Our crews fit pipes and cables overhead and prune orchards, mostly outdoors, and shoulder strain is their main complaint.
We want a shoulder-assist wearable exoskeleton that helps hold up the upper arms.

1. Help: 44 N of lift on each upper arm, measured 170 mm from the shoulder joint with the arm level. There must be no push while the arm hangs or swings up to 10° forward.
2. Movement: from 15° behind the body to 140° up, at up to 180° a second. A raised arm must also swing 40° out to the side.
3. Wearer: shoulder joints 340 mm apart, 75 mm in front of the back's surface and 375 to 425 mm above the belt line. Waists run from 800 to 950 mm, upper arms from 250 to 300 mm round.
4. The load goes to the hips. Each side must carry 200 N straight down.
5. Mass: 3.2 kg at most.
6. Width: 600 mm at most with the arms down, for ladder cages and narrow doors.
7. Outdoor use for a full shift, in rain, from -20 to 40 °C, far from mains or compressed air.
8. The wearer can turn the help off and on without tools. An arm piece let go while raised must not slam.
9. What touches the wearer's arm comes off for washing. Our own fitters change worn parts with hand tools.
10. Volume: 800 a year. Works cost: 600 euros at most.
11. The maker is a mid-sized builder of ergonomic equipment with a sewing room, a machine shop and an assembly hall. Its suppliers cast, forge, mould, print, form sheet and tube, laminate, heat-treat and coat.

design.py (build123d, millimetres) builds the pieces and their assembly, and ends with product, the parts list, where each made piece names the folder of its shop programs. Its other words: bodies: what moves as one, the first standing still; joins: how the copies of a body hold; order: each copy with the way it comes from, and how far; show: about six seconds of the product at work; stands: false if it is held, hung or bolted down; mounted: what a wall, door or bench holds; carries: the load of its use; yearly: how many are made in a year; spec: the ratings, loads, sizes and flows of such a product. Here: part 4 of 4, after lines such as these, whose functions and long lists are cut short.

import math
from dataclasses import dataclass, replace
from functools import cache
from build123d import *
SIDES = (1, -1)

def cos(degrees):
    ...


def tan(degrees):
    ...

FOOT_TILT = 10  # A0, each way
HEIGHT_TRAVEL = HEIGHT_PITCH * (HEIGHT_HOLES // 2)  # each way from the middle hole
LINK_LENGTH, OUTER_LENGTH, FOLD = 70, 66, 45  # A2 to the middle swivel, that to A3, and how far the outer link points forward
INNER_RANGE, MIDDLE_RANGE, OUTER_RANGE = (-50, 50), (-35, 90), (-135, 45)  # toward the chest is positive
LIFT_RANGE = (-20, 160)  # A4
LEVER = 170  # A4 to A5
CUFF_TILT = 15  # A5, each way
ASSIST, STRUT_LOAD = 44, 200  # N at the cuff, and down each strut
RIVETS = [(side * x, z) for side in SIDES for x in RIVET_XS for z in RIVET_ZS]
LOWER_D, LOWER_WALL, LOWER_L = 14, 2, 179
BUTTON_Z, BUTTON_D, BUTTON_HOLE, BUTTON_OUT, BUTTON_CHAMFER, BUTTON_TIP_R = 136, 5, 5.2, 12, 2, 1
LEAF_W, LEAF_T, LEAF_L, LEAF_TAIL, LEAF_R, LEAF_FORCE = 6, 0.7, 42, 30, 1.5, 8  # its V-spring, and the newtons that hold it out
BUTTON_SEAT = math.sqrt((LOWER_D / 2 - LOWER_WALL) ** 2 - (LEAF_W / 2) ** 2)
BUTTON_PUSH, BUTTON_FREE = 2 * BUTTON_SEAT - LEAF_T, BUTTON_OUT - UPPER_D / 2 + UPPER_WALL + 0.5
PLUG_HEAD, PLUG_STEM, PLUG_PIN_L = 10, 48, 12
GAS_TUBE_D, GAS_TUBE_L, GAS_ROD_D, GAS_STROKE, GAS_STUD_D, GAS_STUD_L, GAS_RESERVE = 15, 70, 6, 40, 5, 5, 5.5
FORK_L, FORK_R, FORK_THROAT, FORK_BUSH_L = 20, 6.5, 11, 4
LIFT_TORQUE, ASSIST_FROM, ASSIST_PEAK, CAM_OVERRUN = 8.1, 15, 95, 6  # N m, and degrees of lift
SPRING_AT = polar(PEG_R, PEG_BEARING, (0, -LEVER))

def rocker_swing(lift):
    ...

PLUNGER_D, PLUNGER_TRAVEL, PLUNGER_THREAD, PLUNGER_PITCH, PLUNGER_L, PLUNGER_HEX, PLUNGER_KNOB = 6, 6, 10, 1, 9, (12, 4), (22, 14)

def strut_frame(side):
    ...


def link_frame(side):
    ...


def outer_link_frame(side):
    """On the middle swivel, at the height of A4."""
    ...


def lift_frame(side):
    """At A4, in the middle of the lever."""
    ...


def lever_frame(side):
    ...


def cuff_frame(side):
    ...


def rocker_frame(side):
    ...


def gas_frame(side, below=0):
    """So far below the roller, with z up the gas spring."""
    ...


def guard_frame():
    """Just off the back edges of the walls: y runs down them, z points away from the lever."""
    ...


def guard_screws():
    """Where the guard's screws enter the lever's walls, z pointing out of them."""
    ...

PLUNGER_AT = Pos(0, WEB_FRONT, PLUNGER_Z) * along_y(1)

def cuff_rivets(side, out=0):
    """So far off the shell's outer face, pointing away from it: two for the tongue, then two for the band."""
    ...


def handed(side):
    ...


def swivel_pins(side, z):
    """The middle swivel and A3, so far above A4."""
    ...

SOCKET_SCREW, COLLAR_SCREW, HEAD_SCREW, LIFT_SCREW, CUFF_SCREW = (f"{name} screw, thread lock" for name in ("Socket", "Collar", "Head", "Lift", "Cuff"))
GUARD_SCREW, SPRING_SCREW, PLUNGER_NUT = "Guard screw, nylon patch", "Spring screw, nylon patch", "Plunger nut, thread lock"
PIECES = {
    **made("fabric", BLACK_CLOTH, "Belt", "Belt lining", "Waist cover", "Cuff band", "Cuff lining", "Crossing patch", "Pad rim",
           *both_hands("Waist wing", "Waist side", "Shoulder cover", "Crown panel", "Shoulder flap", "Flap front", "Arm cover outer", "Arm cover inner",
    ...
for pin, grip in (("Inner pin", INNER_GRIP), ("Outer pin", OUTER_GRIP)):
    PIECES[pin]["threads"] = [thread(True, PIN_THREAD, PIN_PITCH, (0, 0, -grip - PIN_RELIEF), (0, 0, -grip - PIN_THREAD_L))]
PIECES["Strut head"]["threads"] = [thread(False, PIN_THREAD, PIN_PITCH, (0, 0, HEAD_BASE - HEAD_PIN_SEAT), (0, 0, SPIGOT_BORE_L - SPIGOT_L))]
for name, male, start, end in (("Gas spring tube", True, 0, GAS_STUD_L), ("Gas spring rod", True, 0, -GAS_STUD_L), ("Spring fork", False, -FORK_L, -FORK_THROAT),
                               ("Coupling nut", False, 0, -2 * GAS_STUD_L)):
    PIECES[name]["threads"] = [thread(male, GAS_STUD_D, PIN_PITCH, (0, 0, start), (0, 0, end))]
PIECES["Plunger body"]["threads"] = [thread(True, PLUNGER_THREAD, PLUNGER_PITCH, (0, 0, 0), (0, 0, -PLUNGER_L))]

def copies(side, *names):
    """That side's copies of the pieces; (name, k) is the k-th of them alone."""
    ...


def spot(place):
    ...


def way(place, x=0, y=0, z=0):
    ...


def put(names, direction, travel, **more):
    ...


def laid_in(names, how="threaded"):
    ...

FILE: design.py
def one_side(side):
    """Bodies, joins, joints and steps of one side."""
    s, hand, half = side, handed(side), "socket" if side > 0 else "plug"
    strut, link, outer, lift, lever, gas = (frame(s) for frame in (strut_frame, link_frame, outer_link_frame, lift_frame, lever_frame, gas_frame))
    up, down, front, back, out, inward = (way(strut, *v) for v in ((0, 0, 1), (0, 0, -1), (0, 1, 0), (0, -1, 0), (s, 0, 0), (-s, 0, 0)))
    across, ahead, behind, to_foot = way(strut, 1), way(lever, y=1), way(lever, y=-1), way(gas, z=-1)

    def c(*names):
        return copies(s, *names)

    def joined(how, *pairs):
        return [[one, two, how] for a, b in pairs for one in c(a) for two in ([b] if b[-1].isdigit() else c(b))]

    def joint(name, kind, on, moves, place, axis, limits=None, **more):
        return {"name": f"{hand} {name}", "type": kind, "on": on if on == "belt" else f"{hand} {on}", "moves": f"{hand} {moves}", "at": spot(place), "axis": axis,
                **({"range": limits} if limits else {}), **more}

    def first(**values):
        return {f"{hand} {name.replace('_', ' ')}": value for name, value in values.items()}

    def stops(name, limits, a, b):
        return [{"joint": f"{hand} {name}", "at": at, "between": c(a, b)} for at in limits]

    def bent(cloths, *names):
        return [[cloth, name] for cloth in c(*cloths) for name in c(*names)]

    def nth(name, *ks):
        return [(name, k) for k in ks]

    def from_inside(name, k, travel, away):
        """A bush whose flange lies between two walls."""
        return {"put": c((name, k)), "path": [[travel * v for v in (inward, out)[k]], [40 * v for v in away]]}

    sleeve = "Shoulder cover", "Crown panel", "Cover binding"
    bodies = {
        "lower strut": c("Ball stud", "Ball pin", "Lower strut", "Stud pin", "Guide plug", "Plug pin", "Button spring"),
        "button": c("Height button"),
        "upper strut": c("Upper strut", "Guide collar", COLLAR_SCREW, "Strut head", HEAD_SCREW, "Inner pin", "Upper tie", "Tie rivet", "Lower tie",
                         "Pad rim", "Pad foam", "Pad stiffener", "Pad cover", "Pad tab", "Harness lock", "Cross strap")
                       + (["Cross buckle socket-1", "Cross buckle plug-1"] if s > 0 else ["Tail clip-1"]),
        "link": c("Shoulder link", *nth("Swivel bush", 0, 1, 2, 3), *nth("Stop pin", 0, 1), "Link tape", "Cover tape"),
        "outer link": c("Outer link", *nth("Swivel bush", 4, 5), ("Stop pin", 2), ("Outer pin", 0), ("Pivot washer", 0), ("Lock nut", 0), *sleeve),
        "head": c("Shoulder head", ("Outer pin", 1), ("Pivot washer", 1), ("Lock nut", 1), "Lift bush", "Lift buffer", "Buffer pin", "Buffer clip", "Lift cam", "Cam pin",
                  "Head tape", "Shoulder flap"),
        "lever": c("Arm lever", "Lift pin", LIFT_SCREW, "Lever guard", GUARD_SCREW, "Rocker pin", "Rocker clip", "Spring bush", "Cuff bush", "Plunger body", PLUNGER_NUT,
                   "Arm cover outer", "Arm cover inner", "Flap front", "Flap binding", "Lever tape"),
        "rocker": c("Rocker", "Rocker bush", "Roller pin", "Roller hub"),
        "roller": c("Roller"),
        "plunger": c("Plunger pin"),
        "cuff": c("Cuff shell", "Cuff pin", CUFF_SCREW, "Cuff clip", "Cuff band", "Cuff binding", "Cuff tongue", "Cuff pad", "Cuff lining", "Cuff rivet", "Band rivet", "Rivet washer"),
        "spring tube": c("Gas spring tube", "Spring fork", "Fork bush"),
        "spring rod": c("Gas spring rod", "Coupling nut", SPRING_SCREW, "Spring pin", "Spring clip")}
    joins = [
        *joined("press", ("Clinch nut", "Waist plate-1"), ("Ball pin", "Ball stud"), ("Stud pin", "Ball stud"), ("Plug pin", "Lower strut"),
                *((bush, "Shoulder link" if bush[1] < 4 else "Outer link") for bush in nth("Swivel bush", *range(6))),
                *((pin, "Shoulder link" if pin[1] < 2 else "Outer link") for pin in nth("Stop pin", *range(3))),
                ("Lift bush", "Shoulder head"), ("Cam pin", "Shoulder head"), ("Cam pin", "Lift cam"), ("Cuff bush", "Arm lever"), ("Spring bush", "Arm lever"),
                ("Rocker bush", "Rocker"), ("Roller pin", "Rocker"), ("Fork bush", "Spring fork")),
        *joined("snap", ("Rocker clip", "Rocker pin"), ("Buffer clip", "Buffer pin"), ("Spring clip", "Spring pin"), ("Cuff clip", "Cuff pin")),
        *joined("glue", ("Link tape", "Shoulder link"), ("Head tape", "Shoulder head"), ("Lever tape", "Arm lever"), ("Cuff pad", "Cuff shell"),
                ("Cuff lining", "Cuff pad"), ("Pad foam", "Pad rim"), ("Shoulder foam", "Shoulder cloth"), ("Shoulder foam", "Shoulder lining")),
        *joined("sew", ("Belt webbing", "Belt-1"), ("Grey tab", "Belt-1"), ("Waist wing", "Waist cover-1"), ("Waist side", "Waist wing"), ("Waist wing", "Waist hem-1"),
                ("Cover binding", "Shoulder cover"), ("Cover binding", "Crown panel"), ("Flap binding", "Shoulder flap"), ("Flap binding", "Flap front"),
                ("Shoulder flap", "Crown panel"), ("Shoulder flap", "Shoulder cover"), ("Cuff binding", "Cuff band"),
                ("Pad cover", "Pad rim"), ("Pad cover", "Pad stiffener"), ("Upper tie", "Pad cover"), ("Lower tie", "Pad cover"),
                ("Shoulder binding", "Shoulder cloth"), ("Shoulder binding", "Shoulder lining"),
                ("Cross strap", "Pad rim"), ("Pad tab", "Pad rim"), ("Shoulder strap", "Crossing patch-1"), ("Shoulder strap", "Shoulder cloth"),
                ("Grey strap", "Shoulder cloth"), ("Chest strap", "Shoulder cloth"), ("Grey tab", "Waist lock"), ("Pad tab", "Harness lock")),
        # Each tape is a hook and a loop half, which part for washing. The arm cover opens by hook and loop too, down the lever's front, the flap's hem closes on it so,
        # and the cuff's tongue on its band, for girths of 220 to 340
        *joined("sew", ("Waist tape", "Belt-1"), ("Waist tape", "Waist side"), ("Cover tape", "Link tape"), ("Shoulder cover", "Cover tape"), ("Crown panel", "Cover tape"),
                ("Shoulder flap", "Head tape"), ("Arm cover inner", "Lever tape"), ("Arm cover outer", "Arm cover inner"), ("Flap front", "Arm cover outer"), ("Cuff tongue", "Cuff band")),
        # The ties are sewn loops round the strut; the other webbing is reeved through its buckle, lock or slider, and holds by friction where the wearer sets it
        *joined("tie", ("Upper tie", "Upper strut"), ("Lower tie", "Upper strut"), ("Grey strap", "Waist lock"), ("Grey strap", "Side slider"),
                ("Shoulder strap", "Shoulder slider"), ("Harness lock", copies(-s, "Shoulder strap")[0]),
                ("Cross strap", f"Cross buckle {half}-1"), ("Chest strap", f"Chest buckle {half}-1")),
        *joined("sew", ("Belt webbing", f"Belt buckle {half}-1"))]
    swivel = way(strut, 0, 0, s)
    joints = [
        joint("foot", "ball", "belt", "lower strut", strut, up, {"tilt": [-FOOT_TILT, FOOT_TILT], "lean": [-FOOT_TILT, FOOT_TILT], "turn": [-0.5, 0.5]}, holds_by="load"),
        joint("button", "slide", "lower strut", "button", strut * Pos(0, 0, BUTTON_Z), front, [0, BUTTON_PUSH]),
        joint("height", "slide", "lower strut", "upper strut", strut * Pos(0, 0, BUTTON_Z), up, [-HEIGHT_TRAVEL, HEIGHT_TRAVEL], after=first(button=BUTTON_FREE),
              holds_by=c("Height button", "Upper strut")),
        joint("inner swivel", "hinge", "upper strut", "link", link, swivel, list(INNER_RANGE), after=first(lift=90, middle_swivel=MIDDLE_RANGE[0]), holds_by="hand"),
        joint("middle swivel", "hinge", "link", "outer link", outer, swivel, list(MIDDLE_RANGE), after=first(lift=90, inner_swivel=-45, outer_swivel=-80), holds_by="hand"),
        joint("outer swivel", "hinge", "outer link", "head", swivel_pins(s, 0)[1], swivel, list(OUTER_RANGE), holds_by="hand"),
        joint("lift", "hinge", "head", "lever", lift, across, list(LIFT_RANGE), holds_by="load"),
        joint("rocker", "hinge", "lever", "rocker", rocker_frame(s), across, [0, rocker_swing(LIFT_RANGE[1])], after=first(lift=LIFT_RANGE[1]), holds_by="load"),
        joint("roller", "hinge", "rocker", "roller", gas, across),
        joint("park lock", "slide", "lever", "plunger", lever * PLUNGER_AT, behind, [0, PLUNGER_TRAVEL], holds_by=c("Plunger pin", "Plunger body")),
        joint("cuff tilt", "hinge", "lever", "cuff", lift * Pos(0, 0, -LEVER), across, [-CUFF_TILT, CUFF_TILT], holds_by="load"),
        joint("spring foot", "hinge", "lever", "spring rod", lift * Pos(0, *SPRING_AT), across),
        joint("spring stroke", "slide", "spring rod", "spring tube", gas_frame(s, FORK_L + GAS_TUBE_L), way(gas, z=1), [-GAS_RESERVE, GAS_STROKE - GAS_RESERVE])]
    rivets = [way(cuff_frame(s) * place, z=1) for place in cuff_rivets(s)]
    steps = [
        {"group": f"{hand} pad", "steps": [
            {"put": c("Pad rim")}, put(c("Pad foam"), back, 15), put(c("Pad stiffener"), back, 15), put(c("Pad cover"), back, 20), *laid_in(c("Upper tie", "Lower tie"), "wound")]},
        {"group": f"{hand} lower strut", "steps": [
            {"put": c("Height button", "Button spring")}, put(c("Lower strut"), down, LOWER_L, aside={c("Height button")[0]: [0, BUTTON_PUSH, 0]}),
            put(c("Guide plug"), up, PLUG_STEM + 5), put(c("Plug pin"), back, 15),
            put(c("Guide collar"), down, 100), put(c("Ball stud"), down, 40), put(c(("Stud pin", 0)), across, 20), put(c(("Stud pin", 1)), back, 20), put(c("Ball pin"), out, 30),
            put(c("Upper strut"), up, 150, aside={c("Height button")[0]: [0, BUTTON_FREE, 0]}), put(c((COLLAR_SCREW, 0)), back, 10), put(c((COLLAR_SCREW, 1)), front, 10),
            put([f"@{hand} pad"], up, 230), put(c("Tie rivet"), back, 12), put(c("Strut head"), up, 40), put(c(HEAD_SCREW), front, 25)]},
        {"group": f"{hand} outer link", "steps": [
            {"put": c("Outer link")}, put(c(("Swivel bush", 4)), up, 20), put(c(("Swivel bush", 5), ("Stop pin", 2)), down, 20)]},
        {"group": f"{hand} links", "steps": [
            {"put": c("Shoulder link")}, put(c(*nth("Swivel bush", 0, 2), ("Stop pin", 0)), up, 20), put(c(*nth("Swivel bush", 1, 3), ("Stop pin", 1)), down, 20),
            put([f"@{hand} outer link"], way(link, 1, -s * tan(FOLD / 2)), 40), put(c(("Outer pin", 0)), down, 65), put(c(("Pivot washer", 0)), up, 12), put(c(("Lock nut", 0)), up, 12)]},
        {"group": f"{hand} fork", "steps": [
            {"put": c("Spring fork")}, *(from_inside("Fork bush", k, FORK_BUSH_L - 0.5, way(gas, z=1)) for k in (1, 0)), put(c("Roller hub", "Roller"), way(gas, z=1), 25)]},
        {"group": f"{hand} rocker", "steps": [
            {"put": c("Rocker")}, put(c(("Rocker bush", 0)), out, 10), put(c(("Rocker bush", 1)), inward, 10), put([f"@{hand} fork"], to_foot, 30), put(c("Roller pin"), out, 30),
            put(c("Gas spring tube", "Gas spring rod"), to_foot, 15), put(c("Coupling nut"), to_foot, 15)]},
        {"group": f"{hand} lever", "steps": [
            {"put": c("Arm lever")}, put(c(("Cuff bush", 0)), out, 12), put(c(("Cuff bush", 1)), inward, 12), *(from_inside("Spring bush", k, 6, behind) for k in (0, 1)),
            put(c("Plunger body", "Plunger pin"), ahead, 20), put(c(PLUNGER_NUT), behind, 90),
            put([f"@{hand} rocker"], behind, 100), put(c("Rocker pin"), out, 40), put(c("Rocker clip"), way(rocker_frame(s), y=-1), 15),
            put(c("Spring pin"), inward, 45), put(c("Spring clip"), back, 15)]},
        {"group": f"{hand} cuff", "steps": [
            {"put": c("Cuff shell")}, put(c("Cuff pin"), out, 15), put(c(CUFF_SCREW), inward, 15), *laid_in(c("Cuff band", "Cuff binding", "Cuff tongue"), "wound"),
            *(step for k, name in enumerate(("Cuff rivet", "Band rivet")) for step in (put(c(*nth("Rivet washer", 2 * k, 2 * k + 1)), rivets[2 * k], 10), put(c(name), rivets[2 * k], 12))),
            put(c("Cuff pad"), down, 60), put(c("Cuff lining"), down, 60)]},
        {"group": f"{hand} arm", "steps": [
            {"put": c("Shoulder head")}, put(c(("Lift bush", 0)), out, 15), put(c(("Lift bush", 1)), inward, 15), put(c("Lift cam"), front, 50), put(c("Cam pin"), out, 30),
            put(c("Lift pin"), out, 35), put([f"@{hand} lever"], way(lift, 0, 0.3, -1), 110), put(c((LIFT_SCREW, 0)), out, 15), put(c((LIFT_SCREW, 1)), inward, 15),
            put(c(("Lift buffer", 0)), out, 12), put(c("Buffer pin"), out, 45), put(c(("Lift buffer", 1)), inward, 10), put(c("Buffer clip"), back, 15), put(c(SPRING_SCREW), to_foot, 30),
            put(c("Lever guard"), way(lever * guard_frame(), z=1), 20), *[put([name], way(lever * place, z=1), 10) for name, place in zip(c(GUARD_SCREW), guard_screws())],
            put([f"@{hand} cuff"], inward, 45), put(c("Cuff clip"), down, 15),
            put(c("Lever tape"), ahead, 10), *laid_in(c("Arm cover inner", "Arm cover outer"), "wound")]}]
    fitting = [
        put(c(("Foot socket", 0)), back, 20), put([f"@{hand} lower strut"], back, 40), put(c(("Foot socket", 1)), back, 20), put(c("Socket cap"), back, 10),
        put(c(SOCKET_SCREW), back, 45), put([f"@{hand} links"], way(link, 1), 30), put(c("Inner pin"), up, 85), put([f"@{hand} arm"], front, 40),
        put(c(("Outer pin", 1)), down, 65), put(c(("Pivot washer", 1)), up, 12), put(c(("Lock nut", 1)), up, 12), put(c("Link tape"), down, 10),
        put(c("Head tape"), up, 20), *laid_in(c("Cover tape", *sleeve, "Shoulder flap", "Flap front", "Flap binding"), "wound")]
    return {
        "bodies": {f"{hand} {name}": members for name, members in bodies.items()}, "joins": joins, "joints": joints, "steps": steps, "fitting": fitting,
        "stops": [*stops("height", (-HEIGHT_TRAVEL,), "Guide collar", ("Stud pin", 1)), *stops("height", (HEIGHT_TRAVEL,), "Guide collar", "Lower strut"),
                  *stops("inner swivel", INNER_RANGE, ("Stop pin", 0), "Strut head"), *stops("middle swivel", MIDDLE_RANGE, ("Stop pin", 1), "Outer link"),
                  *stops("outer swivel", OUTER_RANGE, ("Stop pin", 2), "Shoulder head"), *stops("lift", LIFT_RANGE, "Arm lever", ("Lift buffer", 0)),
                  *stops("rocker", (rocker_swing(LIFT_RANGE[1]),), "Roller", "Lift cam"),
                  *stops("park lock", (PLUNGER_TRAVEL,), "Plunger pin", "Plunger body"), *stops("cuff tilt", (-CUFF_TILT, CUFF_TILT), "Spring pin", "Cuff shell"),
                  *stops("button", (0, BUTTON_PUSH), "Height button", "Lower strut")],
        "loops": [{"between": [f"{hand} spring tube", f"{hand} rocker"], "at": spot(gas), "axis": across}],
        "springs": [{"copy": c("Button spring")[0], "from": [f"{hand} lower strut", spot(strut * Pos(0, BUTTON_SEAT, BUTTON_Z - LEAF_L + LEAF_TAIL))],
                     "to": [f"{hand} button", spot(strut * Pos(0, LEAF_T / 2 - BUTTON_SEAT, BUTTON_Z - LEAF_W / 2))]}],
        "slings": [*[[name, f"{hand} link", f"{hand} head"] for name in c(*sleeve)], [*c("Shoulder flap"), f"{hand} head", f"{hand} lever"],
                   [*copies(-s, "Shoulder strap"), "belt", f"{hand} upper strut"],
                   *[[*c("Cross strap"), "left upper strut", "right upper strut"]] * (s < 0)],
        "bends": [*bent(sleeve, "Strut head", "Inner pin", "Upper strut", HEAD_SCREW, "Arm lever", "Rocker", "Rocker pin", "Rocker clip", "Rocker bush", "Shoulder slider"),
                  *bent(("Flap front", "Flap binding"), "Outer link", *nth("Swivel bush", 4, 5), "Shoulder head", ("Outer pin", 1), ("Lock nut", 1)),
                  *bent(["Shoulder flap"], "Rocker", "Spring fork", "Fork bush", "Roller", "Roller hub", "Roller pin", "Gas spring tube"),
                  *bent(["Waist wing"], "Lower strut", "Guide collar"),
                  *[[name, *c("Harness lock")] for name in ("Crossing patch-1", "Patch binding-1")], c("Shoulder strap", "Harness lock")],
        # No motor or controller: the gas spring gives this torque at 95 degrees of lift, and the wearer sets the speed
        "drives": [{"joint": f"{hand} lift", "by": c("Gas spring tube", "Gas spring rod"), "rated": LIFT_TORQUE, "peak": LIFT_TORQUE, "speed": 180}],
        "loads": [{"joint": f"{hand} lift", "newton_metres": LIFT_TORQUE}, {"on": c("Strut head")[0], "newtons": STRUT_LOAD, "way": down}],
        "tools": [{"on": c("Cuff shell")[0], "at": spot(cuff_frame(s)), "payload_kg": 4.5}]}


HALVES = [one_side(side) for side in SIDES]


def of_both(key):
    return [item for half in HALVES for item in half[key]]


def two(*names):
    return [name for side in SIDES for name in copies(side, *names)]


SWINGS = {0: (0, 0, 0), 20: (-26, 42, -36), 45: (-45, 80, -80)}  # an arm so far out to the side: the three swivels, with the shoulder kept in its place


def arms(lift, swing, tilt, lean=0):
    """Both arms' angles; a pair is (right, left)."""
    swivels = zip(*(SWINGS[angle] for angle in (swing if isinstance(swing, tuple) else (swing, swing))))
    values = {"lift": lift, **dict(zip(("inner swivel", "middle swivel", "outer swivel"), swivels)), "cuff tilt": tilt, "foot.tilt": 0, "foot.lean": lean, "foot.turn": 0}
    return {f"{handed(side)} {name}": v[side < 0] if isinstance(v, tuple) else v for name, v in values.items() for side in SIDES}


def at_work(*moves):
    shown, last = [], arms(0, 0, 0)
    for pose, seconds in moves:
        count = max(6, math.ceil(max(abs(pose[name] - last[name]) for name in pose) / 8))
        for k in range(1, count + 1):
            move = {name: round(last[name] + (pose[name] - last[name]) * (1 - cos(180 * k / count)) / 2, 2) for name in pose}
            rockers = {f"{handed(side)} rocker": max(rocker_swing(move[f"{handed(side)} lift"]) - 0.1, 0) for side in SIDES}
            shown.append({"move": {**move, **rockers}, "seconds": round(seconds / count, 3), "steady": True})
        last = pose
    return shown


def threaded_on(straps, *names):
    return [{"put": [name], "along": strap} for strap, name in zip(straps, names)]


def buckled(name, straps):
    return [*laid_in(straps[:1]), {"put": [f"{name} buckle socket-1", f"{name} buckle plug-1"], "along": straps[0]}, *laid_in(straps[1:])]


FRONT, BACK = [0, 1, 0], [0, -1, 0]
product = {
    "name": "Shoulder exoskeleton, large",
    "yearly": 800,
    "pieces": PIECES,
    "bodies": {"belt": ["Belt-1"], **HALVES[0]["bodies"], **HALVES[1]["bodies"]},
    "joins": [["Belt lining-1", "Belt foam-1", "glue"], ["Patch binding-1", "Crossing patch-1", "sew"], ["Belt binding-1", "Belt lining-1", "sew"], ["Waist hem-1", "Waist cover-1", "sew"],
              ["Tail clip-1", "Cross strap-2", "clamp"],
              *[[name, "Belt-1", "sew"] for name in ("Belt stiffener-1", "Belt binding-1", "Hanging loop-1")], *of_both("joins")],
    **{key: of_both(key) for key in ("joints", "stops", "loops", "springs", "slings", "bends", "drives", "tools")},
    # The belt is riveted while it is open; foam and lining follow, and the binding closes it.
    "order": [
        *of_both("steps"),
        {"put": ["Waist plate-1"]}, put(two("Clinch nut"), FRONT, 10), put(["Belt-1"], FRONT, 20), put(["Belt stiffener-1"], [0, 0, 1], 120),
        put(["Backing plate-1"], FRONT, 10), put([f"Belt rivet-{k + 1}" for k in range(len(RIVETS))], BACK, 18),
        put(["Belt foam-1"], [0, 0, 1], 120), put(["Belt lining-1"], [0, 0, 1], 120), *laid_in(["Belt binding-1"], "wound"), put(["Hanging loop-1"], BACK, 10),
        *buckled("Belt", two("Belt webbing")), *laid_in(two("Grey tab")), *threaded_on(two("Grey tab"), *two("Waist lock")),
        *of_both("fitting"),
        *buckled("Cross", two("Cross strap")), put(["Tail clip-1"], [-1, 0, 0], 10), *laid_in(two("Pad tab")), *threaded_on(two("Pad tab"), *two("Harness lock")),
        *laid_in(two("Shoulder strap")[::-1]), *threaded_on(two("Shoulder strap"), *two("Shoulder slider")), put(["Crossing patch-1"], FRONT, 20),
        *laid_in(["Patch binding-1", *two("Shoulder cloth", "Shoulder foam", "Shoulder lining", "Shoulder binding", "Grey strap")]), *threaded_on(two("Grey strap"), *two("Side slider")),
        *buckled("Chest", two("Chest strap")),
        put(copies(1, "Waist tape"), [1, 0, 0], 10), put(copies(-1, "Waist tape"), [-1, 0, 0], 10),
        put(two("Waist wing"), BACK, 80), put(["Waist cover-1"], BACK, 20), put(["Waist hem-1"], BACK, 30), *laid_in(two("Waist side"), "wound")],
    "show": [
        *at_work((arms(95, 0, 8), 1.3), (arms((140, 95), (0, 20), (12, -6), 1.5), 1), (arms((95, 140), (20, 0), (-6, 12), -1.5), 1), (arms(100, 45, 0), 1.1), (arms(0, 0, 0), 1.4)),
        {"move": {f"{handed(side)} park lock": PLUNGER_TRAVEL for side in SIDES}, "seconds": 0.4}],
    "carries": [{"on": copies(side, "Cuff shell"), "newtons": ASSIST} for side in SIDES],
    "stands": False,
    "mounted": ["Belt-1"],  # it is worn: the hips hold the belt, and the back and shoulders hold pads and harness
    "spec": {"grams": 3200, "size": [525, None, None], "use": "worn, outdoor", "celsius": [-20, 40], "loads": of_both("loads")},
}
